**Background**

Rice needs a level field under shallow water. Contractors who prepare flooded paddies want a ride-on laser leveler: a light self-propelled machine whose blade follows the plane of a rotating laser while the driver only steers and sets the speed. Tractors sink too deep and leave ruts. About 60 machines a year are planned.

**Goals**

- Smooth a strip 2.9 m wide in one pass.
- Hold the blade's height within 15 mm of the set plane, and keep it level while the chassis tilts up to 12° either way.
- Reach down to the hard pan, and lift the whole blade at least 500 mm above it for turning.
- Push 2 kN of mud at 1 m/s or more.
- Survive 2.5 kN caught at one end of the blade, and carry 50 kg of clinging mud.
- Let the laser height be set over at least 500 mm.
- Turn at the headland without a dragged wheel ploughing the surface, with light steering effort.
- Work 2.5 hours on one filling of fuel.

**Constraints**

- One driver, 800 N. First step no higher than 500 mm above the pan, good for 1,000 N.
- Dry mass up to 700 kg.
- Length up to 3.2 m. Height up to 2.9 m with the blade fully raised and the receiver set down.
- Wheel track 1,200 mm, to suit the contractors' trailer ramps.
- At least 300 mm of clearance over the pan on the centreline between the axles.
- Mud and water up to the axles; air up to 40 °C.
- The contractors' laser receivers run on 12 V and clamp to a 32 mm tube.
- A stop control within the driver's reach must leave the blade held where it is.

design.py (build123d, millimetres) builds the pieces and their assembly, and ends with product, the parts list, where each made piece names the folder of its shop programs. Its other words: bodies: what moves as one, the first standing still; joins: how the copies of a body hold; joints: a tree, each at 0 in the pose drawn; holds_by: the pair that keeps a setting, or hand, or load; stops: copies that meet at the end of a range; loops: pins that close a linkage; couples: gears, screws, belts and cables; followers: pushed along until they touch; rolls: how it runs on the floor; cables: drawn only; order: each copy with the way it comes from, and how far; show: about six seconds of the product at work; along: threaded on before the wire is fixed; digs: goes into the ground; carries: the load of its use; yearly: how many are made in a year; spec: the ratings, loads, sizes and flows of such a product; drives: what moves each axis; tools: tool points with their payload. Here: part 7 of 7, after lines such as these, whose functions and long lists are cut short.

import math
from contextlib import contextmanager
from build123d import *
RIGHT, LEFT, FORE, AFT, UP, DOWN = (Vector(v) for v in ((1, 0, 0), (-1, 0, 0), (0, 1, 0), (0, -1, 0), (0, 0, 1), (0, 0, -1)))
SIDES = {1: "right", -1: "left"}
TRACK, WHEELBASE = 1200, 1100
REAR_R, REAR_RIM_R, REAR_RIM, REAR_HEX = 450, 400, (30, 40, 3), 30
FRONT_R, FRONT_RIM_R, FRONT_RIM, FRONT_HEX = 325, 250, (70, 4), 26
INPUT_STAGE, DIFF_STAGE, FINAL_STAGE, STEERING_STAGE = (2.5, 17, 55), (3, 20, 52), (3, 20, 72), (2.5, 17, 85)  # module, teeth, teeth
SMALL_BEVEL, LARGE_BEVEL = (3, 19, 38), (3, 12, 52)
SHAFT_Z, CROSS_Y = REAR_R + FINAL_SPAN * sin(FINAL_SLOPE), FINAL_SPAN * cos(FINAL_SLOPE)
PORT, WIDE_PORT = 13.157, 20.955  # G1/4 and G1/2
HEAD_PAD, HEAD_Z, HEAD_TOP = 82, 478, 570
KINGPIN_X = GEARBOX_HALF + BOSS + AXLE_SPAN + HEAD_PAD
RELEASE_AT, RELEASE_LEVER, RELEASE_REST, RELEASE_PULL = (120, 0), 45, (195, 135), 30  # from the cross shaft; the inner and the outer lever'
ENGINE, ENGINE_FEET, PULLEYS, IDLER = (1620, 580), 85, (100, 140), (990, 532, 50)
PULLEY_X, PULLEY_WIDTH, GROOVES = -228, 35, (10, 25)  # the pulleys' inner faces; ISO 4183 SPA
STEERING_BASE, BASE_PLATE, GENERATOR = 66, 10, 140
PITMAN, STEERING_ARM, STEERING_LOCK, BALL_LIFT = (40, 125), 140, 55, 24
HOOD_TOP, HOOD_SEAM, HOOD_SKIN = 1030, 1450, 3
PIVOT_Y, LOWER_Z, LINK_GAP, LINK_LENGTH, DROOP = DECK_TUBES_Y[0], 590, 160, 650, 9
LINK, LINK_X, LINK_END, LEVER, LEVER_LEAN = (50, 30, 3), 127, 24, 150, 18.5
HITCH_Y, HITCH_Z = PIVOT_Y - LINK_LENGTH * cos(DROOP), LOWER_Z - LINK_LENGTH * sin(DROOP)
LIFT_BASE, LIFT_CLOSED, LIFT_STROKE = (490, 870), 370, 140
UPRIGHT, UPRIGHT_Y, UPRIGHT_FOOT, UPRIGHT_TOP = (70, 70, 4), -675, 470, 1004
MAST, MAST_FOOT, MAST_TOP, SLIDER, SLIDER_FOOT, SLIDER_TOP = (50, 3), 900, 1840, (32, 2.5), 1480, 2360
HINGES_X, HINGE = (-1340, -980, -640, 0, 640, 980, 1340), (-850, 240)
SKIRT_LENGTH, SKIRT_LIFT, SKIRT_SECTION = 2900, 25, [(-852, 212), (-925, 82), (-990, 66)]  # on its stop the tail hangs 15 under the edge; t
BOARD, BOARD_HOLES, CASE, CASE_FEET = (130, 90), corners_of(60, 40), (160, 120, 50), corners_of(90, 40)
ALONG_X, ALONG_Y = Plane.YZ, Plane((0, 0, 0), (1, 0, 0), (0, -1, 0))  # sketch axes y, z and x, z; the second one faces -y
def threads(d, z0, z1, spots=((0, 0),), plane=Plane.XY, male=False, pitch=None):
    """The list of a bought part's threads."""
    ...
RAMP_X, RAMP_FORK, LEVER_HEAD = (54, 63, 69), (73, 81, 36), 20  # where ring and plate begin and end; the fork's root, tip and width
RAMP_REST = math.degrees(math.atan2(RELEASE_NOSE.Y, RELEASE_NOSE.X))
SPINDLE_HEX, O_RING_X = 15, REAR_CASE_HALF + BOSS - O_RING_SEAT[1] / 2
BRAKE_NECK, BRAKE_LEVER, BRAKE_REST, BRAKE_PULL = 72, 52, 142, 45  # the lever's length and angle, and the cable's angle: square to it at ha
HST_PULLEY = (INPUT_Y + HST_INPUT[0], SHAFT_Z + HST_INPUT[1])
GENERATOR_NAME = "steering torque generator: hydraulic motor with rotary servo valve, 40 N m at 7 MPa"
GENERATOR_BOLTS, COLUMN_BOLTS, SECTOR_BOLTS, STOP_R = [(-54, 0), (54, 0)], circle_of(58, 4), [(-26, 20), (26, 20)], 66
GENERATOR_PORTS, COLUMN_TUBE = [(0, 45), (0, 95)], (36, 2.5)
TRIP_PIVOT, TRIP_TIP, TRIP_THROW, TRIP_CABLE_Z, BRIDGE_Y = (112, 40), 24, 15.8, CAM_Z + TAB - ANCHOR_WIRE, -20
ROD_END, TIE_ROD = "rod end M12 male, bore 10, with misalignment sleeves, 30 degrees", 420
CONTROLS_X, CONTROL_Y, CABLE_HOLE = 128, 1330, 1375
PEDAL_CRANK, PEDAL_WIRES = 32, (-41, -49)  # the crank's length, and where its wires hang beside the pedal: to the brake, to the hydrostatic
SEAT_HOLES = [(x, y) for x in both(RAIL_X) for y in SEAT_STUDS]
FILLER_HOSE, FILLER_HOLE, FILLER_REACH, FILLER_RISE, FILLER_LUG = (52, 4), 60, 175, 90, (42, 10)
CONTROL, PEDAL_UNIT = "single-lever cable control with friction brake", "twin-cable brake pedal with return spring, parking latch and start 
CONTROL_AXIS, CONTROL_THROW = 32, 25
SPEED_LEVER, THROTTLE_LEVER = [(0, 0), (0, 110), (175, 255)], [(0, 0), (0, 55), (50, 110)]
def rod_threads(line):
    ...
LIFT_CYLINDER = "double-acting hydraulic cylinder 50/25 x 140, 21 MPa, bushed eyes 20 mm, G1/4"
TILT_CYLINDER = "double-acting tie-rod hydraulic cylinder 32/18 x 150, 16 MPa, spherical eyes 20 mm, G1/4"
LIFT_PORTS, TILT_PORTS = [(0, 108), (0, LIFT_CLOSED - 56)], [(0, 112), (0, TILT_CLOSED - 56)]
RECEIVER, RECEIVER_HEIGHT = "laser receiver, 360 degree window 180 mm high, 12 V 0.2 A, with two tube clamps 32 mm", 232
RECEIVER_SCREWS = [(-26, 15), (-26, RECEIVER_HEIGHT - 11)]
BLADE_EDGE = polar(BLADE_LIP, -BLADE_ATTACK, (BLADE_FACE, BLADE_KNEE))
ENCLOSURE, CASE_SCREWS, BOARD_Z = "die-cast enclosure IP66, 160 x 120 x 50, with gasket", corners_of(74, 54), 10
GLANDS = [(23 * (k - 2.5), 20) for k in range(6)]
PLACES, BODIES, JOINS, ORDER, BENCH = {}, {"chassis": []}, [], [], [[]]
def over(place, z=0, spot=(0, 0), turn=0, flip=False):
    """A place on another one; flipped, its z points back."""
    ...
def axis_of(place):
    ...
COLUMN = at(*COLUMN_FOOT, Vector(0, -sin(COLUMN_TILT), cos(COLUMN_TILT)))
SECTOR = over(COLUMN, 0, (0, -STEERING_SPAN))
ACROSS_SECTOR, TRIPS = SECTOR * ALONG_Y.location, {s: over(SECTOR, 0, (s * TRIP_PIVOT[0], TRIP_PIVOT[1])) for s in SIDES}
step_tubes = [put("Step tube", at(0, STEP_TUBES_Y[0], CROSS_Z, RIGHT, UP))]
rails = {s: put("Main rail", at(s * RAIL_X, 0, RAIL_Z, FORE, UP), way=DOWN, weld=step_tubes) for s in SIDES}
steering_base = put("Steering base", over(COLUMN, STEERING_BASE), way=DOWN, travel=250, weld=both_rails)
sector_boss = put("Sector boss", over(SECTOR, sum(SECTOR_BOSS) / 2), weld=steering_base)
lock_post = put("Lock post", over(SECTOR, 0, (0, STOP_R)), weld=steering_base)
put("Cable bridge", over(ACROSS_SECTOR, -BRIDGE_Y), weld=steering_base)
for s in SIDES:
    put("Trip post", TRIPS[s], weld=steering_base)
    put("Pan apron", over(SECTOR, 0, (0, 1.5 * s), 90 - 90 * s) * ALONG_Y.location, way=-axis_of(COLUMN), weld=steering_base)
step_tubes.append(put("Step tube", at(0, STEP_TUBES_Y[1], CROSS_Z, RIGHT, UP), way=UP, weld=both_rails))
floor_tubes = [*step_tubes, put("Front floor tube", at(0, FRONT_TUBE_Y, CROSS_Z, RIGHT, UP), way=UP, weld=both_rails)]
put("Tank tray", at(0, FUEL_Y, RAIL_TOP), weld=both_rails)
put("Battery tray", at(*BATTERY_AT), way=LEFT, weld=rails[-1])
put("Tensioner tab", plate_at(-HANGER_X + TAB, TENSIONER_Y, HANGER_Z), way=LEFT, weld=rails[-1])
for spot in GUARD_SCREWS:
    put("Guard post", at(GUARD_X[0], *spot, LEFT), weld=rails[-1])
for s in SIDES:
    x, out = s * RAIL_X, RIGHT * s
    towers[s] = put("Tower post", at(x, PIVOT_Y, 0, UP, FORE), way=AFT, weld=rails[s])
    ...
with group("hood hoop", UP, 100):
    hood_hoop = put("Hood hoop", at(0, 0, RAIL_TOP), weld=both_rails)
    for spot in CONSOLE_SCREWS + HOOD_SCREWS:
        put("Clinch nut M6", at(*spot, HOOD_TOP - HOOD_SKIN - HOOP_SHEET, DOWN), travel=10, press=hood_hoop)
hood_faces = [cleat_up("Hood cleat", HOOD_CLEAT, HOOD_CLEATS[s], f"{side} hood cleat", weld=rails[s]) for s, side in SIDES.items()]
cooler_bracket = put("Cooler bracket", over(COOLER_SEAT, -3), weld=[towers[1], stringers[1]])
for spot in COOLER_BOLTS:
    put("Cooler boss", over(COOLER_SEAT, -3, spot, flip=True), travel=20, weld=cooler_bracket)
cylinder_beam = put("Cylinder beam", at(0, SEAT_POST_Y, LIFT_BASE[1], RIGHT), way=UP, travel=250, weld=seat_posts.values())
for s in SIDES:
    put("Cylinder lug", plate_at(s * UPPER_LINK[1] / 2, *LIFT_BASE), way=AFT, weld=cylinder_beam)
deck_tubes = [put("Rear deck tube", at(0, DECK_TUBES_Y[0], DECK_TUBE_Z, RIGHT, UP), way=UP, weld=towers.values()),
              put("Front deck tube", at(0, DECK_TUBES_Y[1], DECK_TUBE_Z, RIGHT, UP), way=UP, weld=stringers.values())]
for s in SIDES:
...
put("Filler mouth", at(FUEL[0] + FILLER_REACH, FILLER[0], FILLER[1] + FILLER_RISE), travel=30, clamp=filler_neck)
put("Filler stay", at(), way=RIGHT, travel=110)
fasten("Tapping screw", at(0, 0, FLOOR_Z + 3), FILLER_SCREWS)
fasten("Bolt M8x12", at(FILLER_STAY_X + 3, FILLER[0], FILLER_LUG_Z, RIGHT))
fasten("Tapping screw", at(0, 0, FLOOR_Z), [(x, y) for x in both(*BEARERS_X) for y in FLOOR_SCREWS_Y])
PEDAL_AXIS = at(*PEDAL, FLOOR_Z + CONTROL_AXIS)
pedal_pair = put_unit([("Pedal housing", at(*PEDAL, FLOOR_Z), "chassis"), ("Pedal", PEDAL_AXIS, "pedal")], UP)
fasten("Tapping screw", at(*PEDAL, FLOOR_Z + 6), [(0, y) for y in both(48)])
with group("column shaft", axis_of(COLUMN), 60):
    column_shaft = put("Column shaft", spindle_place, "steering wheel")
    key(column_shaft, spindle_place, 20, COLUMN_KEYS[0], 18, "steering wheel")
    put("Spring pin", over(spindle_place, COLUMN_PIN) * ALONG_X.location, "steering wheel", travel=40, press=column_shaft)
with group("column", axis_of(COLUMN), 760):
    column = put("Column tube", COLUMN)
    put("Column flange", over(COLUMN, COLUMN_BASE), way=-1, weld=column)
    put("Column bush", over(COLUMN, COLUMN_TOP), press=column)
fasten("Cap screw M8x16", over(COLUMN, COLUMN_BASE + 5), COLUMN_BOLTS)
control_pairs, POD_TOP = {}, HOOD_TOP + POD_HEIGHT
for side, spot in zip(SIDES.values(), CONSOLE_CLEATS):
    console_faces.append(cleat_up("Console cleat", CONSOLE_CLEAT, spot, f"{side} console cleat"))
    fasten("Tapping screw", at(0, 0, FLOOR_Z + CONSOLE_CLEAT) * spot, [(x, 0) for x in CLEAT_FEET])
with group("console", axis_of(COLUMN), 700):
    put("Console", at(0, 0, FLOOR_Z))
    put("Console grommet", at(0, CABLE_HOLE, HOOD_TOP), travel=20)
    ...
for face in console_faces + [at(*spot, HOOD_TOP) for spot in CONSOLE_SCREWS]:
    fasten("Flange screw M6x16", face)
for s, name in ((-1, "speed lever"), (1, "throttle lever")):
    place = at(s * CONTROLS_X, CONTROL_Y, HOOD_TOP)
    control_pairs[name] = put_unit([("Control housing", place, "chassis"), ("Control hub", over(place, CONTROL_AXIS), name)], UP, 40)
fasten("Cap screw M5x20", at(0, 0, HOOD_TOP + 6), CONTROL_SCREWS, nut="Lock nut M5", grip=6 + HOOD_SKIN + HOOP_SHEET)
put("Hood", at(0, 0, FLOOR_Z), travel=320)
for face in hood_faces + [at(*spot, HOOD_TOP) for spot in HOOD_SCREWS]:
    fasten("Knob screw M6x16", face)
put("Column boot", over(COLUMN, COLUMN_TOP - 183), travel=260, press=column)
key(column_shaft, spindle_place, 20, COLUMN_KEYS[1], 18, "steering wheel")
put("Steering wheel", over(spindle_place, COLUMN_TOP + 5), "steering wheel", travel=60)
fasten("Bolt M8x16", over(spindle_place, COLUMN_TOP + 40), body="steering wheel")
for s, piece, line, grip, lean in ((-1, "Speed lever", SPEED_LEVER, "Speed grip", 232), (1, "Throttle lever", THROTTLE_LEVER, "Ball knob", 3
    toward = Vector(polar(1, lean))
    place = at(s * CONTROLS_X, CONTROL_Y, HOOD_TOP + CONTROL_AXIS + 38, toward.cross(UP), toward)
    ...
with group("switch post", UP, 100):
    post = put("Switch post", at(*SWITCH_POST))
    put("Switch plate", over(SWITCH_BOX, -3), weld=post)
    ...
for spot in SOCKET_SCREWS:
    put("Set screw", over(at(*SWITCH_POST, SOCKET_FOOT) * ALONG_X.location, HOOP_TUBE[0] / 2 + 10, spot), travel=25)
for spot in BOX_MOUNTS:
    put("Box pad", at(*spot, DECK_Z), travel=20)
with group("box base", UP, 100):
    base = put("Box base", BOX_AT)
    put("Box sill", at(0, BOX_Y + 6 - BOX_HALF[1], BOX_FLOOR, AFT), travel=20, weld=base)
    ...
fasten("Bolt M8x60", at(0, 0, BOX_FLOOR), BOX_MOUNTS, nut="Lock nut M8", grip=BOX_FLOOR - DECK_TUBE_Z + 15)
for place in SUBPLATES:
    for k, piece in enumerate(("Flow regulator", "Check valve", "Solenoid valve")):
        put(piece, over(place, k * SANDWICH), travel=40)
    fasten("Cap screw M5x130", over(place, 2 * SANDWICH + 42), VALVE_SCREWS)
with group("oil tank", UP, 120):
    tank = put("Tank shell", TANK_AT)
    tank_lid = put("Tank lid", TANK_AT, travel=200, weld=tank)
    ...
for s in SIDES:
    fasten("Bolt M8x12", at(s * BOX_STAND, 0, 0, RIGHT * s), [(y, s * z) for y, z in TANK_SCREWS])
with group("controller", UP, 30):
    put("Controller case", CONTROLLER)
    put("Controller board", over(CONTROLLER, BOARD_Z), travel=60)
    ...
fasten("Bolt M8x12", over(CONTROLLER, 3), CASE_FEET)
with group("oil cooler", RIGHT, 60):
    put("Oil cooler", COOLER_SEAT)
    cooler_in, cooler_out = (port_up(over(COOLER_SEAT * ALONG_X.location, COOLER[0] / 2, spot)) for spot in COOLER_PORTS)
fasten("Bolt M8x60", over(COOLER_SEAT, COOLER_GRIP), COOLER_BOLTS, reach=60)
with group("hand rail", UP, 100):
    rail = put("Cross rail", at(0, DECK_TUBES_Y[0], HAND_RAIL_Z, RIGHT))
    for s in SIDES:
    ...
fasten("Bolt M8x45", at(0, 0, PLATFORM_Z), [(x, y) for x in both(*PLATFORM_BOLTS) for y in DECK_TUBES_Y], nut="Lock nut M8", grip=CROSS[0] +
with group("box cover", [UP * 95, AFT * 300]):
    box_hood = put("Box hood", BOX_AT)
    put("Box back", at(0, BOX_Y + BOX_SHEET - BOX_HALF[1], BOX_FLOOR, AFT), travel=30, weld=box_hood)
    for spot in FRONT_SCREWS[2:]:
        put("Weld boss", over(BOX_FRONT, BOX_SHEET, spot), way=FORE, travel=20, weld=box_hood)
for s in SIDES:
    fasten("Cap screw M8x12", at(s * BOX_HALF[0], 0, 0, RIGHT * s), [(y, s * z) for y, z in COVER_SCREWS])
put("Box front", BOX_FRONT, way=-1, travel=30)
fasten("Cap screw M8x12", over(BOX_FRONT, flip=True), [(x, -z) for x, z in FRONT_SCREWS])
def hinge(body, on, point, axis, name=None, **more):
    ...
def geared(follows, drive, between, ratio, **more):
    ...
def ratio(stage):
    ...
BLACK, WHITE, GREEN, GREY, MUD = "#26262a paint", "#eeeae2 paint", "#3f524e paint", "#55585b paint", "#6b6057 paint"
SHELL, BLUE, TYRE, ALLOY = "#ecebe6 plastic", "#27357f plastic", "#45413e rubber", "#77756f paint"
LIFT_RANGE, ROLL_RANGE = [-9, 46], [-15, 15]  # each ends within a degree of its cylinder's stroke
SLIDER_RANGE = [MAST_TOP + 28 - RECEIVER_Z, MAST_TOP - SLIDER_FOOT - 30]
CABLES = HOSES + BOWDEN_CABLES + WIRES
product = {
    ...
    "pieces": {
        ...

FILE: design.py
        "Pulley guard": {"folder": "pulley_guard", "material": "mild steel S235", "finish": BLACK},
        "Guard end": {"folder": "guard_end", "material": "mild steel S235", "finish": BLACK},
        "Guard post": {"folder": "guard_post", "material": "structural steel S355", "finish": BLACK},
        "Steering base": {"folder": "steering_base", "material": "structural steel S355", "finish": BLACK},
        "Lock post": {"folder": "lock_post", "material": "structural steel S355", "finish": BLACK},
        "Sector boss": {"folder": "sector_boss", "material": "structural steel S355", "finish": BLACK},
        "Sector": {"folder": "sector", "material": "case-hardening steel 16MnCr5", "finish": "steel"},
        "Pitman arm": {"folder": "pitman_arm", "material": "structural steel S355", "finish": BLACK},
        "Sector shaft": {"folder": "sector_shaft", "material": "structural steel S355", "finish": "steel"},
        "Clutch cam": {"folder": "clutch_cam", "material": "case-hardening steel 16MnCr5", "finish": "zinc steel"},
        "Trip lever": {"folder": "trip_lever", "material": "case-hardening steel 16MnCr5", "finish": "zinc steel"},
        "Trip post": {"folder": "trip_post", "material": "structural steel S355", "finish": BLACK},
        "Cable bridge": {"folder": "cable_bridge", "material": "structural steel S355", "finish": BLACK},
        "Cable adjuster": {"bought": "cable adjuster M8 x 34 with lock nut", "material": "steel", "finish": "zinc steel", "threads": threads(8, 0, -12, male=True)},
        "Cable anchor": {"bought": "grooved cable anchor pin 8 x 22 with a slotted cross hole for the wire's swaged nipple", "material": "steel", "finish": "zinc steel"},
        "Steering pan": {"folder": "steering_pan", "material": "mild steel S235", "finish": BLACK},
        "Pan front": {"folder": "pan_front", "material": "mild steel S235", "finish": BLACK},
        "Pan apron": {"folder": "pan_apron", "material": "mild steel S235", "finish": BLACK},
        "Generator body": {"bought": GENERATOR_NAME, "material": "cast iron", "finish": "black paint", "grams": 3500, "threads": threads(8, GENERATOR, GENERATOR - 14, COLUMN_BOLTS) + threads(PORT, 38, 26, GENERATOR_PORTS, ALONG_X)},
        "Generator shaft": {"bought": GENERATOR_NAME, "material": "steel", "finish": "steel", "grams": 1200, "threads": threads(8, -11.5, 5)},
        "Column flange": {"folder": "column_flange", "material": "mild steel S235", "finish": BLACK},
        "Column tube": {"folder": "column_tube", "material": "mild steel S235", "finish": BLACK},
        "Column bush": {"folder": "column_bush", "material": "acetal (POM)", "finish": "black plastic"},
        "Column shaft": {"folder": "column_shaft", "material": "alloy steel 42CrMo4", "finish": "steel"},
        "Steering wheel": {"bought": "steering wheel 360 mm, three spokes, keyed hub 20 mm", "material": "PP", "finish": "black plastic", "grams": 1300},
        "Column boot": {"bought": "rubber steering column boot for a 36 mm tube", "material": "rubber EPDM", "finish": "#3a3d42 rubber"},
        "Steering arm": {"folder": "steering_arm", "material": "structural steel S355", "finish": BLACK},
        "Rod end eye": {"bought": ROD_END, "material": "steel", "finish": "zinc steel", "threads": threads(12, 22, 66, male=True, plane=ALONG_X)},
        "Rod end ball": {"bought": ROD_END, "material": "steel", "finish": "steel"},
        "Tie rod": {"folder": "tie_rod", "material": "alloy steel 42CrMo4", "finish": "zinc steel"},
        "Rear rim": {"folder": "rear_rim", "material": "mild steel S235", "finish": MUD},
        "Front rim": {"folder": "front_rim", "material": "mild steel S235", "finish": MUD},
        "Rear hub": {"folder": "rear_hub", "material": "structural steel S355", "finish": MUD},
        "Spoke": {"folder": "spoke", "material": "structural steel S355", "finish": MUD},
        "Spoke saddle": {"folder": "spoke_saddle", "material": "structural steel S355", "finish": MUD},
        "Spoke gusset": {"folder": "spoke_gusset", "material": "structural steel S355", "finish": MUD},
        "Rear tyre": {"folder": "rear_tyre", "material": "rubber NR", "finish": TYRE},
        "Front hub": {"folder": "front_hub", "material": "structural steel S355", "finish": MUD},
        "Front disc": {"folder": "front_disc", "material": "structural steel S355", "finish": MUD},
        "Disc rib": {"folder": "disc_rib", "material": "structural steel S355", "finish": MUD},
        "Front tyre": {"folder": "front_tyre", "material": "rubber NR", "finish": TYRE},
        "Main rail": {"folder": "main_rail", "material": "structural steel S355", "finish": BLACK},
        "Rail sleeve": {"folder": "rail_sleeve", "material": "structural steel S355", "finish": BLACK},
        "Tube sleeve": {"folder": "tube_sleeve", "material": "structural steel S355", "finish": BLACK},
        "Tower post": {"folder": "tower_post", "material": "structural steel S355", "finish": BLACK},
        "Tower boss": {"folder": "tower_boss", "material": "structural steel S355", "finish": BLACK},
        "Seat post": {"folder": "seat_post", "material": "mild steel S235", "finish": BLACK},
        "Cylinder beam": {"folder": "cylinder_beam", "material": "structural steel S355", "finish": BLACK},
        "Cylinder lug": {"folder": "cylinder_lug", "material": "structural steel S355", "finish": BLACK},
        "Stringer": {"folder": "stringer", "material": "mild steel S235", "finish": BLACK},
        "Seat leg": {"folder": "seat_leg", "material": "mild steel S235", "finish": BLACK},
        "Seat tube": {"folder": "seat_tube", "material": "mild steel S235", "finish": BLACK},
        "Rear deck tube": {"folder": "rear_deck_tube", "material": "structural steel S355", "finish": BLACK},
        "Front deck tube": {"folder": "front_deck_tube", "material": "structural steel S355", "finish": BLACK},
        "Box bearer": {"folder": "box_bearer", "material": "mild steel S235", "finish": BLACK},
        "Deck bearer": {"folder": "deck_bearer", "material": "mild steel S235", "finish": BLACK},
        "Deck arm": {"folder": "deck_arm", "material": "mild steel S235", "finish": BLACK},
        "Step tube": {"folder": "step_tube", "material": "structural steel S355", "finish": BLACK},
        "Front floor tube": {"folder": "front_floor_tube", "material": "structural steel S355", "finish": BLACK},
        "Outrigger": {"folder": "outrigger", "material": "structural steel S355", "finish": BLACK},
        "Step ledger": {"folder": "step_ledger", "material": "structural steel S355", "finish": BLACK},
        "Inner bearer": {"folder": "inner_bearer", "material": "mild steel S235", "finish": BLACK},
        "Middle bearer": {"folder": "middle_bearer", "material": "mild steel S235", "finish": BLACK},
        "Centre bearer": {"folder": "centre_bearer", "material": "mild steel S235", "finish": BLACK},
        "Outer bearer": {"folder": "outer_bearer", "material": "mild steel S235", "finish": BLACK},
        "Hanger tab": {"folder": "hanger_tab", "material": "structural steel S355", "finish": BLACK},
        "Tensioner tab": {"folder": "tensioner_tab", "material": "structural steel S355", "finish": BLACK},
        "Battery tray": {"folder": "battery_tray", "material": "mild steel S235", "finish": BLACK},
        "Tank tray": {"folder": "tank_tray", "material": "mild steel S235", "finish": BLACK},
        "Hose comb": {"folder": "hose_comb", "material": "PP", "finish": "black plastic"},
        "Side comb": {"folder": "side_comb", "material": "PP", "finish": "black plastic"},
        "Hood hoop": {"folder": "hood_hoop", "material": "mild steel S235", "finish": BLACK},
        "Hood cleat": {"folder": "hood_cleat", "material": "mild steel S235", "finish": BLACK},
        "Console cleat": {"folder": "console_cleat", "material": "mild steel S235", "finish": "zinc steel"},
        "Step band": {"folder": "step_band", "material": "mild steel S235", "finish": WHITE},
        "Side tube": {"folder": "side_tube", "material": "mild steel S235", "finish": WHITE},
        "Foot hoop": {"folder": "foot_hoop", "material": "mild steel S235", "finish": WHITE},
        "Foot plate": {"folder": "foot_plate", "material": "mild steel S235", "finish": WHITE},
        "Rack post": {"folder": "rack_post", "material": "mild steel S235", "finish": WHITE},
        "Rack head": {"folder": "rack_head", "material": "mild steel S235", "finish": WHITE},
        "Marker arm": {"folder": "marker_arm", "material": "mild steel S235", "finish": WHITE},
        "Marker rod": {"folder": "marker_rod", "material": "mild steel S235", "finish": MUD},
        "Platform": {"folder": "platform", "material": "mild steel S235", "finish": "#e6e0d2 paint"},
        "Platform cheek": {"folder": "platform_cheek", "material": "mild steel S235", "finish": WHITE},
        "Rail post": {"folder": "rail_post", "material": "mild steel S235", "finish": WHITE},
        "Cross rail": {"folder": "cross_rail", "material": "mild steel S235", "finish": WHITE},
        "Inner hoop": {"folder": "inner_hoop", "material": "mild steel S235", "finish": WHITE},
        "Side hoop": {"folder": "side_hoop", "material": "mild steel S235", "finish": WHITE},
        "Tube cap": {"bought": "ribbed plug for tube 34 x 2", "material": "TPE", "finish": "#6b625c plastic"},
        "Marker cap": {"bought": "ribbed plug for tube 22 x 2", "material": "TPE", "finish": "#6b625c plastic"},
        "Floor grommet": {"bought": "cable grommet 24 x 18 for a 6 mm panel", "material": "rubber EPDM", "finish": "black rubber"},
        "Console grommet": {"bought": "cable grommet 36 x 30 for a 3 mm panel", "material": "rubber EPDM", "finish": "black rubber"},
        "Floor": {"folder": "floor", "material": "ASA", "finish": SHELL},
        "Deck": {"folder": "deck", "material": "ASA", "finish": SHELL},
        "Seat cowl": {"folder": "seat_cowl", "material": "ASA", "finish": "#efeadb plastic"},
        "Tank cover": {"folder": "tank_cover", "material": "steel DC01", "finish": WHITE},
        "Console": {"folder": "console", "material": "ASA", "finish": "#6c6f74 plastic"},
        "Hood": {"folder": "hood", "material": "ASA", "finish": SHELL},
        "Dash pod": {"folder": "dash_pod", "material": "PA12", "finish": "#b9bcc2 plastic"},
        "Switch box": {"folder": "switch_box", "material": "PA12", "finish": "#3a3d42 plastic"},
        "Switch plate": {"folder": "switch_plate", "material": "mild steel S235", "finish": BLACK},
        "Switch post": {"folder": "switch_post", "material": "mild steel S235", "finish": BLACK},
        "Post socket": {"folder": "post_socket", "material": "structural steel S355", "finish": BLACK},
        "Deck tread": {"folder": "deck_tread", "material": "PP", "finish": "#4d509c plastic"},
        "Floor mat": {"folder": "floor_mat", "material": "PP", "finish": BLUE},
        "Step grating": {"folder": "step_grating", "material": "PP", "finish": BLUE},
        "Seat": {"bought": "pan seat, vinyl on foam in a steel shell, four M8 studs, with operator switch", "material": "PVC", "finish": "#1f1c22 plastic", "grams": 7500, "threads": threads(8, 0, -48, SEAT_HOLES, male=True)},
        "Battery": {"bought": "sealed starter battery 12 V 35 Ah, with terminal covers and 15 A fuse link", "material": "PP", "finish": "black plastic", "grams": 9500},
        "Fuel tank": {"bought": "fuel tank 11 L with filler spigot 44 mm, gauge and cock", "material": "HDPE", "finish": "#a8281e plastic", "grams": 1500},
        "Filler neck": {"bought": "fuel filler elbow 44 mm, NBR, with a hose clip at each end", "material": "rubber NBR", "finish": "black rubber", "grams": 250},
        "Filler mouth": {"bought": "steel filler mouth with 44 mm hose spigot, M8 lug and vented cap", "material": "steel", "finish": "black paint", "grams": 250, "threads": threads(8, FILLER_LUG[0], FILLER_LUG[0] - 14, [(0, FILLER_LUG[1])], ALONG_X)},
        "Filler grommet": {"bought": "grommet 60 x 52 for a 1 mm panel", "material": "rubber NBR", "finish": "black rubber"},
        "Filler stay": {"folder": "filler_stay", "material": "mild steel S235", "finish": WHITE},
        "Battery strap": {"folder": "battery_strap", "material": "mild steel S235", "finish": "zinc steel"},
        "Tank strap": {"folder": "tank_strap", "material": "mild steel S235", "finish": "zinc steel"},
        "Control housing": {"bought": CONTROL, "material": "aluminium", "finish": "black paint", "grams": 350},
        "Control hub": {"bought": CONTROL, "material": "steel", "finish": "blackened steel", "threads": threads(12, 56, 38)},
        "Speed lever": {"folder": "speed_lever", "material": "alloy steel 42CrMo4", "finish": BLACK, "threads": rod_threads(SPEED_LEVER)},
        "Throttle lever": {"folder": "throttle_lever", "material": "alloy steel 42CrMo4", "finish": BLACK, "threads": rod_threads(THROTTLE_LEVER)},
        "Speed grip": {"bought": "lever grip 36 x 84, M12", "material": "PP", "finish": "#c8403c plastic", "threads": threads(12, -24, 0)},
        "Ball knob": {"bought": "ball knob DIN 319, 50 mm, M12", "material": "bakelite", "finish": "black plastic", "threads": threads(12, -21, 0)},
        "Pedal housing": {"bought": PEDAL_UNIT, "material": "steel", "finish": "black paint", "grams": 500},
        "Pedal": {"bought": PEDAL_UNIT, "material": "steel", "finish": "black rubber", "grams": 450},
        "Panel nut M12": {"bought": "panel nut M12 x 1", "material": "brass", "finish": "chrome", "threads": threads(12, 0, 3, pitch=1)},
        "Panel nut M22": {"bought": "panel nut M22 x 1", "material": "brass", "finish": "chrome", "threads": threads(22, 0, 3, pitch=1)},
        "Toggle switch": {"bought": "toggle switch on-off-on, 12 V 10 A, sealed", "material": "steel", "finish": "chrome", "grams": 25, "threads": threads(12, 0, -9, male=True, pitch=1)},
        "Grade lamp": {"bought": "LED panel lamp 12 mm, 12 V 20 mA", "material": "PC", "finish": "#35b24a plastic", "grams": 8, "threads": threads(12, 0, -9, male=True, pitch=1)},
        "Key switch": {"bought": "key switch off-run-start, 12 V 30 A", "material": "zinc", "finish": "chrome", "grams": 90, "threads": threads(22, 0, -9, male=True, pitch=1)},
        "Stop button": {"bought": "emergency stop button 22 mm, two break contacts, 12 V 15 A", "material": "PC", "finish": "#c0281e plastic", "grams": 50, "threads": threads(22, 0, -9, male=True, pitch=1)},
        "Link": {"folder": "link", "material": "structural steel S355", "finish": BLACK},
        "Upper link": {"folder": "upper_link", "material": "structural steel S355", "finish": BLACK},
        "Link boss": {"folder": "link_boss", "material": "structural steel S355", "finish": BLACK},
        "Rocker tube": {"folder": "rocker_tube", "material": "structural steel S355", "finish": BLACK},
        "Top boss": {"folder": "top_boss", "material": "structural steel S355", "finish": BLACK},
        "Lift lever": {"folder": "lift_lever", "material": "structural steel S355", "finish": BLACK},
        "Tower pin": {"folder": "tower_pin", "material": "alloy steel 42CrMo4", "finish": "steel"},
        "Hitch pin": {"folder": "hitch_pin", "material": "alloy steel 42CrMo4", "finish": "steel"},
        "Link pin": {"folder": "link_pin", "material": "alloy steel 42CrMo4", "finish": "steel"},
        "Lift pin": {"folder": "lift_pin", "material": "alloy steel 42CrMo4", "finish": "steel"},
        "Tilt pin": {"folder": "tilt_pin", "material": "alloy steel 42CrMo4", "finish": "steel"},
        "Lift barrel": {"bought": LIFT_CYLINDER, "material": "steel", "finish": "black paint", "grams": 3600, "threads": threads(PORT, 42, 30, LIFT_PORTS, ALONG_X)},
        "Lift rod": {"bought": LIFT_CYLINDER, "material": "steel", "finish": "chrome", "grams": 1500},
        "Tilt barrel": {"bought": TILT_CYLINDER, "material": "steel", "finish": "#2c5a4c paint", "grams": 2900, "threads": threads(PORT, 29, 18, TILT_PORTS, ALONG_Y)},
        "Tilt rod": {"bought": TILT_CYLINDER, "material": "steel", "finish": "chrome", "grams": 800},
        "Upright": {"folder": "upright", "material": "structural steel S355", "finish": GREEN},
        "Hitch plate": {"folder": "hitch_plate", "material": "structural steel S355", "finish": GREEN},
        "Hitch tube": {"folder": "hitch_tube", "material": "structural steel S355", "finish": GREEN},
        "Roll cheek": {"folder": "roll_cheek", "material": "structural steel S355", "finish": GREEN},
        "Front cheek": {"folder": "front_cheek", "material": "structural steel S355", "finish": GREEN},
        "Roll housing": {"folder": "roll_housing", "material": "structural steel S355", "finish": GREEN},
        "Roll cap": {"bought": "sealing end cap 80 x 10, NBR on steel", "material": "rubber NBR", "finish": "black rubber"},
        "Roll seal": {"bought": "multi-lip mud shaft seal 65 x 80 x 8, NBR", "material": "rubber NBR", "finish": "black rubber"},
        "Roll washer": {"bought": "heavy washer 13 x 60 x 6, zinc plated steel", "material": "steel", "finish": "zinc steel"},
        "Roll shaft": {"folder": "roll_shaft", "material": "alloy steel 42CrMo4", "finish": "steel"},
        "Roll spacer": {"folder": "roll_spacer", "material": "structural steel S355", "finish": "steel"},
        "Tilt ear": {"folder": "tilt_ear", "material": "structural steel S355", "finish": GREEN},
        "Tilt strap": {"folder": "tilt_strap", "material": "structural steel S355", "finish": GREEN},
        "Ear block": {"folder": "ear_block", "material": "mild steel S235", "finish": GREEN},
        "Mast foot": {"folder": "mast_foot", "material": "mild steel S235", "finish": GREEN},
        "Mast": {"folder": "mast", "material": "mild steel S235", "finish": "#4f484c paint"},
        "Mast collar": {"folder": "mast_collar", "material": "aluminium 6061-T6", "finish": "#3a373b paint"},
        "Clamp screw": {"bought": "wing screw M8 x 25 with brass tip", "material": "steel", "finish": "black plastic", "threads": threads(8, 0, -25, male=True)},
        "Mast slider": {"folder": "mast_slider", "material": "aluminium 6063-T6", "finish": "aluminium"},
        "Slider guide": {"folder": "slider_guide", "material": "acetal (POM)", "finish": "white plastic"},
        "Guide pin": {"bought": "slotted spring pin ISO 8752 5 x 40", "material": "spring steel", "finish": "blackened steel"},
        "Mast cap": {"bought": "flanged plug for tube 32 x 2.5", "material": "TPE", "finish": "grey plastic"},
        "Receiver body": {"bought": RECEIVER, "material": "PC", "finish": "#d9ab2e plastic", "grams": 900},
        "Receiver window": {"bought": RECEIVER, "material": "PC", "finish": "#7d2238 plastic", "grams": 300},
        "Receiver frame": {"bought": RECEIVER, "material": "aluminium", "finish": "#e4dccb paint", "grams": 600, "threads": threads(5, -1, -10, RECEIVER_SCREWS, ALONG_X)},
        "Carrier": {"folder": "carrier", "material": "structural steel S355", "finish": MUD},
        "Roll arch": {"folder": "roll_arch", "material": "structural steel S355", "finish": "#a39988 paint"},
        "Roll boss": {"folder": "roll_boss", "material": "structural steel S355", "finish": "#a39988 paint"},
        "Rod lug": {"folder": "rod_lug", "material": "structural steel S355", "finish": MUD},
        "Carrier end": {"folder": "carrier_end", "material": "structural steel S355", "finish": MUD},
        "Blade ear": {"folder": "blade_ear", "material": "structural steel S355", "finish": MUD},
        "Ear shim": {"folder": "ear_shim", "material": "galvanised steel DX51D", "finish": "zinc steel"},
        "Ear stay": {"folder": "ear_stay", "material": "mild steel S235", "finish": MUD},
        "Beam": {"folder": "beam", "material": "structural steel S355", "finish": MUD},
        "Blade plate": {"folder": "blade_plate", "material": "structural steel S355", "finish": "#3d3a38 paint"},
        "Wear strip": {"folder": "wear_strip", "material": "wear steel 450 HB", "finish": "steel"},
        "Blade rib": {"folder": "blade_rib", "material": "structural steel S355", "finish": MUD},
        "Hinge sleeve": {"folder": "hinge_sleeve", "material": "structural steel S355", "finish": "steel"},
        "Wide sleeve": {"folder": "wide_sleeve", "material": "structural steel S355", "finish": "steel"},
        "End plate": {"folder": "end_plate", "material": "structural steel S355", "finish": "#54463c paint"},
        "End rail": {"folder": "end_rail", "material": "structural steel S355", "finish": "#54463c paint"},
        "Skirt": {"folder": "skirt", "material": "mild steel S235", "finish": "#b5aca3 paint"},
        "Skirt lug": {"folder": "skirt_lug", "material": "mild steel S235", "finish": "#b5aca3 paint"},
        "Roll sensor": {"bought": "potted gyroscope and accelerometer, 12 V 60 mA, serial output", "material": "aluminium", "finish": "dark grey paint", "grams": 180},
        "Box base": {"folder": "box_base", "material": "mild steel S235", "finish": GREY},
        "Weld boss": {"folder": "weld_boss", "material": "structural steel S355", "finish": GREY},
        "Box pad": {"bought": "rubber pad 28 x 10 with steel sleeve, bore 9", "material": "rubber NR", "finish": "black rubber"},
        "Box hood": {"folder": "box_hood", "material": "steel DC01", "finish": GREY},
        "Box front": {"folder": "box_front", "material": "steel DC01", "finish": GREY},
        "Box back": {"folder": "box_back", "material": "steel DC01", "finish": GREY},
        "Box sill": {"folder": "box_sill", "material": "mild steel S235", "finish": GREY},
        "Tank shell": {"folder": "tank_shell", "material": "mild steel S235", "finish": BLACK},
        "Tank lid": {"folder": "tank_lid", "material": "mild steel S235", "finish": BLACK},
        "Port boss": {"folder": "port_boss", "material": "structural steel S355", "finish": BLACK},
        "Return filter": {"bought": "return filter 10 micron, 20 L/min, G1/2, head with three inlets", "material": "aluminium", "finish": "aluminium", "grams": 450, "threads": threads(WIDE_PORT, 0, -12, male=True)},
        "Filler breather": {"bought": "filler breather cap G1/2 with dipstick", "material": "PA6", "finish": "black plastic", "threads": threads(WIDE_PORT, 0, -12, male=True)},
        "Subplate": {"folder": "subplate", "material": "aluminium 6061-T6", "finish": "aluminium"},
        "Solenoid valve": {"bought": "4/3 solenoid valve ISO 4401-03, open centre, two coils 12 V 2.5 A, with O-rings and plugs", "material": "cast iron", "finish": "black paint", "grams": 1950},
        "Check valve": {"bought": "sandwich double counterbalance and check valve ISO 4401-03, 13 MPa, pilot ratio 4.5:1, with O-rings", "material": "steel", "finish": "blackened steel", "grams": 900},
        "Flow regulator": {"bought": "sandwich three-way flow regulator in P, ISO 4401-03, pressure compensated, 0.3 to 4 L/min, with locking knob and O-rings", "material": "steel", "finish": "zinc steel", "grams": 1100},
        "Controller case": {"bought": ENCLOSURE + ", body", "material": "aluminium", "finish": "grey paint", "threads": threads(3, BOARD_Z, 3, BOARD_HOLES) + threads(4, CASE[2], CASE[2] - 12, CASE_SCREWS) + threads(16, CASE[1] / 2, CASE[1] / 2 - 3, GLANDS, ALONG_Y)},
        "Controller lid": {"bought": ENCLOSURE + ", lid", "material": "aluminium", "finish": "grey paint"},
        "Cable gland": {"bought": "GLAND M16"},
        "Controller board": {"folder": "controller_board", "material": "FR4", "finish": "green"},
    },

    "bodies": BODIES,
    "joins": JOINS,
    "joints": [
        *[hinge(f"{side} rear wheel", "chassis", (s * TRACK / 2, 0, REAR_R), RIGHT) for s, side in SIDES.items()],
        hinge("cross shaft", "chassis", CROSS_SHAFT.position, RIGHT),
        hinge("propeller shaft", "chassis", REAR_PINION.position, FORE),
        hinge("countershaft", "chassis", COUNTER.position, RIGHT),
        hinge("HST motor", "chassis", HST_FACE.position, RIGHT),
        hinge("HST pump", "chassis", (PULLEY_X, *HST_PULLEY), RIGHT),
        hinge("crankshaft", "chassis", CRANK.position, RIGHT),
        hinge("idler", "chassis", (PULLEY_X, *IDLER[:2]), RIGHT),
        hinge("differential", "chassis", DIFF.position, RIGHT),
        hinge("sector", "chassis", SECTOR.position, -axis_of(COLUMN), "steering", range=[-STEERING_LOCK, STEERING_LOCK]),
        hinge("steering wheel", "chassis", COLUMN.position, axis_of(COLUMN)),
        *[joint for s, side in SIDES.items() for joint in (
            hinge(f"{side} half shaft", "chassis", DIFF.position, RIGHT),
            hinge(f"{side} upright shaft", "chassis", (s * KINGPIN_X, WHEELBASE, SHAFT_Z), UP),
            hinge(f"{side} knuckle", "chassis", (s * KINGPIN_X, WHEELBASE, HEAD_Z), UP, f"{side} kingpin"),
            hinge(f"{side} front wheel", f"{side} knuckle", (s * TRACK / 2, WHEELBASE, FRONT_R), RIGHT),
            {"name": f"{side} tie rod", "type": "ball", "on": "sector", "moves": f"{side} tie rod", "at": TIE_BALLS[side][0], "axis": tuple(axis_of(COLUMN))},
            hinge(f"{side} trip", "chassis", TRIPS[s].position, axis_of(COLUMN) * -s, range=[0, TRIP_THROW]),
            hinge(f"{side} release", "chassis", on_cross_shaft(s, O_RING_X, RELEASE_AT).position, LEFT),
            hinge(f"{side} ramp", "chassis", on_cross_shaft(s, RAMP_X[0]).position, RIGHT),
            hinge(f"{side} lower link", "chassis", (s * LINK_X, PIVOT_Y, LOWER_Z), LEFT))],
        hinge("upper link", "chassis", (0, PIVOT_Y, LOWER_Z + LINK_GAP), LEFT, "lift", range=LIFT_RANGE),
        hinge("hitch", "upper link", (0, HITCH_Y, HITCH_Z + LINK_GAP), LEFT),
        hinge("lift barrel", "chassis", (0, *LIFT_BASE), LEFT),
        {"name": "lift rod", "type": "slide", "on": "lift barrel", "moves": "lift rod", "at": tuple(LEVER_TIP), "axis": tuple(LIFT_WAY)},
        hinge("blade", "hitch", ROLL.position, FORE, "blade roll", range=ROLL_RANGE),
        hinge("tilt barrel", "hitch", TILT_PINS[0], FORE),
        {"name": "tilt rod", "type": "slide", "on": "tilt barrel", "moves": "tilt rod", "at": tuple(TILT_PINS[1]), "axis": tuple(TILT_WAY)},
        hinge("skirt", "blade", (0, *HINGE), LEFT, range=[0, SKIRT_LIFT], holds_by="load"),
        {"name": "receiver height", "type": "slide", "on": "hitch", "moves": "slider", "at": (0, UPRIGHT_Y, MAST_TOP), "axis": tuple(UP), "range": SLIDER_RANGE, "holds_by": [clamp_screw, slider]},
        *[hinge(name, "chassis", (s * CONTROLS_X, CONTROL_Y, HOOD_TOP + CONTROL_AXIS), LEFT, range=[-CONTROL_THROW, CONTROL_THROW], holds_by=control_pairs[name]) for s, name in ((-1, "speed lever"), (1, "throttle lever"))],
        hinge("pedal", "chassis", PEDAL_AXIS.position, LEFT, range=[0, CONTROL_THROW], holds_by=pedal_pair),
        hinge("brake lever", "chassis", over(brake_face, BRAKE_NECK).position, LEFT),
    ],
    "stops": [
        *[{"joint": "steering", "at": s * STEERING_LOCK, "between": [sector, lock_post]} for s in SIDES],
        *[{"joint": f"{side} trip", "at": 0, "between": [trip_levers[s], steering_base]} for s, side in SIDES.items()],
        {"joint": "skirt", "at": 0, "between": [skirt, ribs[3]]},
        {"joint": "skirt", "at": SKIRT_LIFT, "between": [skirt_lugs[6], beam]},
        {"joint": "receiver height", "at": SLIDER_RANGE[0], "between": [receiver_frame, collar]},
        {"joint": "receiver height", "at": SLIDER_RANGE[1], "between": [guide, collar]},
    ],
    "loops": [
        *[{"between": [f"{side} tie rod", f"{side} knuckle"], "type": "ball", "at": TIE_BALLS[side][1], "axis": tuple(UP)} for side in SIDES.values()],
        *[{"between": [f"{side} lower link", "hitch"], "at": (s * LINK_X, HITCH_Y, HITCH_Z), "axis": tuple(RIGHT)} for s, side in SIDES.items()],
        {"between": ["lift rod", "upper link"], "at": tuple(LEVER_TIP), "axis": tuple(RIGHT)},
        {"between": ["tilt rod", "blade"], "at": tuple(TILT_PINS[1]), "axis": tuple(FORE)},
    ],
    "couples": [
        geared("cross shaft", "right rear wheel", mesh["right rear wheel"], -ratio(FINAL_STAGE)),
        geared("left rear wheel", "cross shaft", mesh["left rear wheel"][::-1], -1 / ratio(FINAL_STAGE)),
        geared("propeller shaft", "cross shaft", [rear_pinion, crown], -ratio(LARGE_BEVEL), unit=True),
        geared("countershaft", "propeller shaft", [take_off_pinion, take_off_wheel], ratio(SMALL_BEVEL), unit=True),
        geared("HST motor", "countershaft", [input_pinion, input_gear], -ratio(INPUT_STAGE)),
        geared("HST pump", "HST motor", [hst_pump, hst_motor], -1, unit=True),  # so the idler presses the belt's slack run
        {"follows": "crankshaft", "drive": "HST pump", "between": [engine_pulley, hst_pulley], "belt": belts[0]},
        {"follows": "idler", "drive": "HST pump", "between": [idler, hst_pulley], "belt": belts[0], "crossed": True},
        geared("differential", "countershaft", [ring_gear, counter_pinion], -1 / ratio(DIFF_STAGE)),
        *[couple for (s, side), side_gear in zip(SIDES.items(), side_gears) for couple in (
            geared(f"{side} half shaft", "differential", [side_gear, differential], 1, unit=True),
            geared(f"{side} upright shaft", f"{side} half shaft", mesh[f"{side} upright shaft"][::-1], s / ratio(SMALL_BEVEL), unit=True),
            geared(f"{side} front wheel", f"{side} upright shaft", mesh[f"{side} front wheel"][::-1], -s / ratio(LARGE_BEVEL), unit=True))],
        geared("steering wheel", "steering", [steering_pinion, sector], ratio(STEERING_STAGE)),
        *[{"follows": f"{side} release", "drive": f"{side} trip", "ratio": (TRIP_PIVOT[0] - TRIP_TIP) / RELEASE_LEVER, "cable": True} for side in SIDES.values()],
        *[{"follows": f"{side} ramp", "drive": f"{side} release", "ratio": RAMP_REST / (180 - RELEASE_REST[0]), "between": mesh[f"{side} ramp"]} for side in SIDES.values()],
        {"follows": "brake lever", "drive": "pedal", "ratio": PEDAL_CRANK / BRAKE_LEVER, "cable": True},
    ],
    "followers": [{"joint": f"{side} trip", "between": [trip_levers[s], clutch_cam], "toward": -1} for s, side in SIDES.items()],
    "rolls": {"along": tuple(FORE), "wheels": [[body, tyre] for body, tyre in tyres.items()], "driven_by": "right rear wheel"},
    "drives": [
        {"joint": "right rear wheel", "by": [hst, hst_motor], "rated": 1400, "peak": 1850, "speed": 153, "brake": True},
        {"joint": "steering", "by": [generator, generator_shaft], "rated": 200, "peak": 250, "speed": 60},
        # 14.7 kN on the rod side at 10 MPa, on an arm of 131 to 150, with its regulator set to 1 L/min; the brake is a counterbalance valve
        {"joint": "lift", "by": [lift_barrel, lift_rod], "rated": 1900, "peak": 2200, "speed": 3.5, "brake": True},
        # 5.5 kN pulling and 8 kN pushing, on an arm of 248 to 306, with its regulator set to 1.2 L/min; the brake is a counterbalance valve
        {"joint": "blade roll", "by": [tilt_barrel, tilt_rod], "rated": 1350, "peak": 2200, "speed": 5, "brake": True},
    ],
    "tools": [{"on": "Wear strip-1", "at": (0, *BLADE_EDGE), "payload_kg": 50}],  # mud that clings to the blade
    "digs": ["Wear strip-1", plate, skirt, "End plate-1", "End plate-2"],
    "carries": [{"on": [seat], "newtons": 800}],
    "cables": CABLES,
    "order": ORDER + BENCH[0],
    "show": [
        {"move": {"right rear wheel": -60, "lift": -5, "skirt": 8, "speed lever": 20}, "seconds": 1.2},
        {"move": {"right rear wheel": -130, "blade roll": 4, "lift": 4, "skirt": 0}, "seconds": 1.2},
        {"move": {"right rear wheel": -180, "lift": 42, "blade roll": -12, "steering": 50}, "seconds": 1.6},
        {"move": {"right rear wheel": -220, "blade roll": 12, "steering": -50}, "seconds": 1.4},
        {"move": {"right rear wheel": -270, "lift": 0, "blade roll": 0, "steering": 0, "speed lever": 0}, "seconds": 1.4},
    ],
    "spec": {
        "grams": 606000,
        "size": [SKIRT_LENGTH, None, SLIDER_TOP + 6],
        "volts": 12,
        "hot": {engine: 100, muffler: 300},
        "loads": [{"on": "Wear strip-1", "newtons": 2000, "way": tuple(AFT)}, {"on": "End plate-1", "newtons": 2500, "way": tuple(AFT)}, {"on": "Foot plate-1", "newtons": 1000}],
    },
}
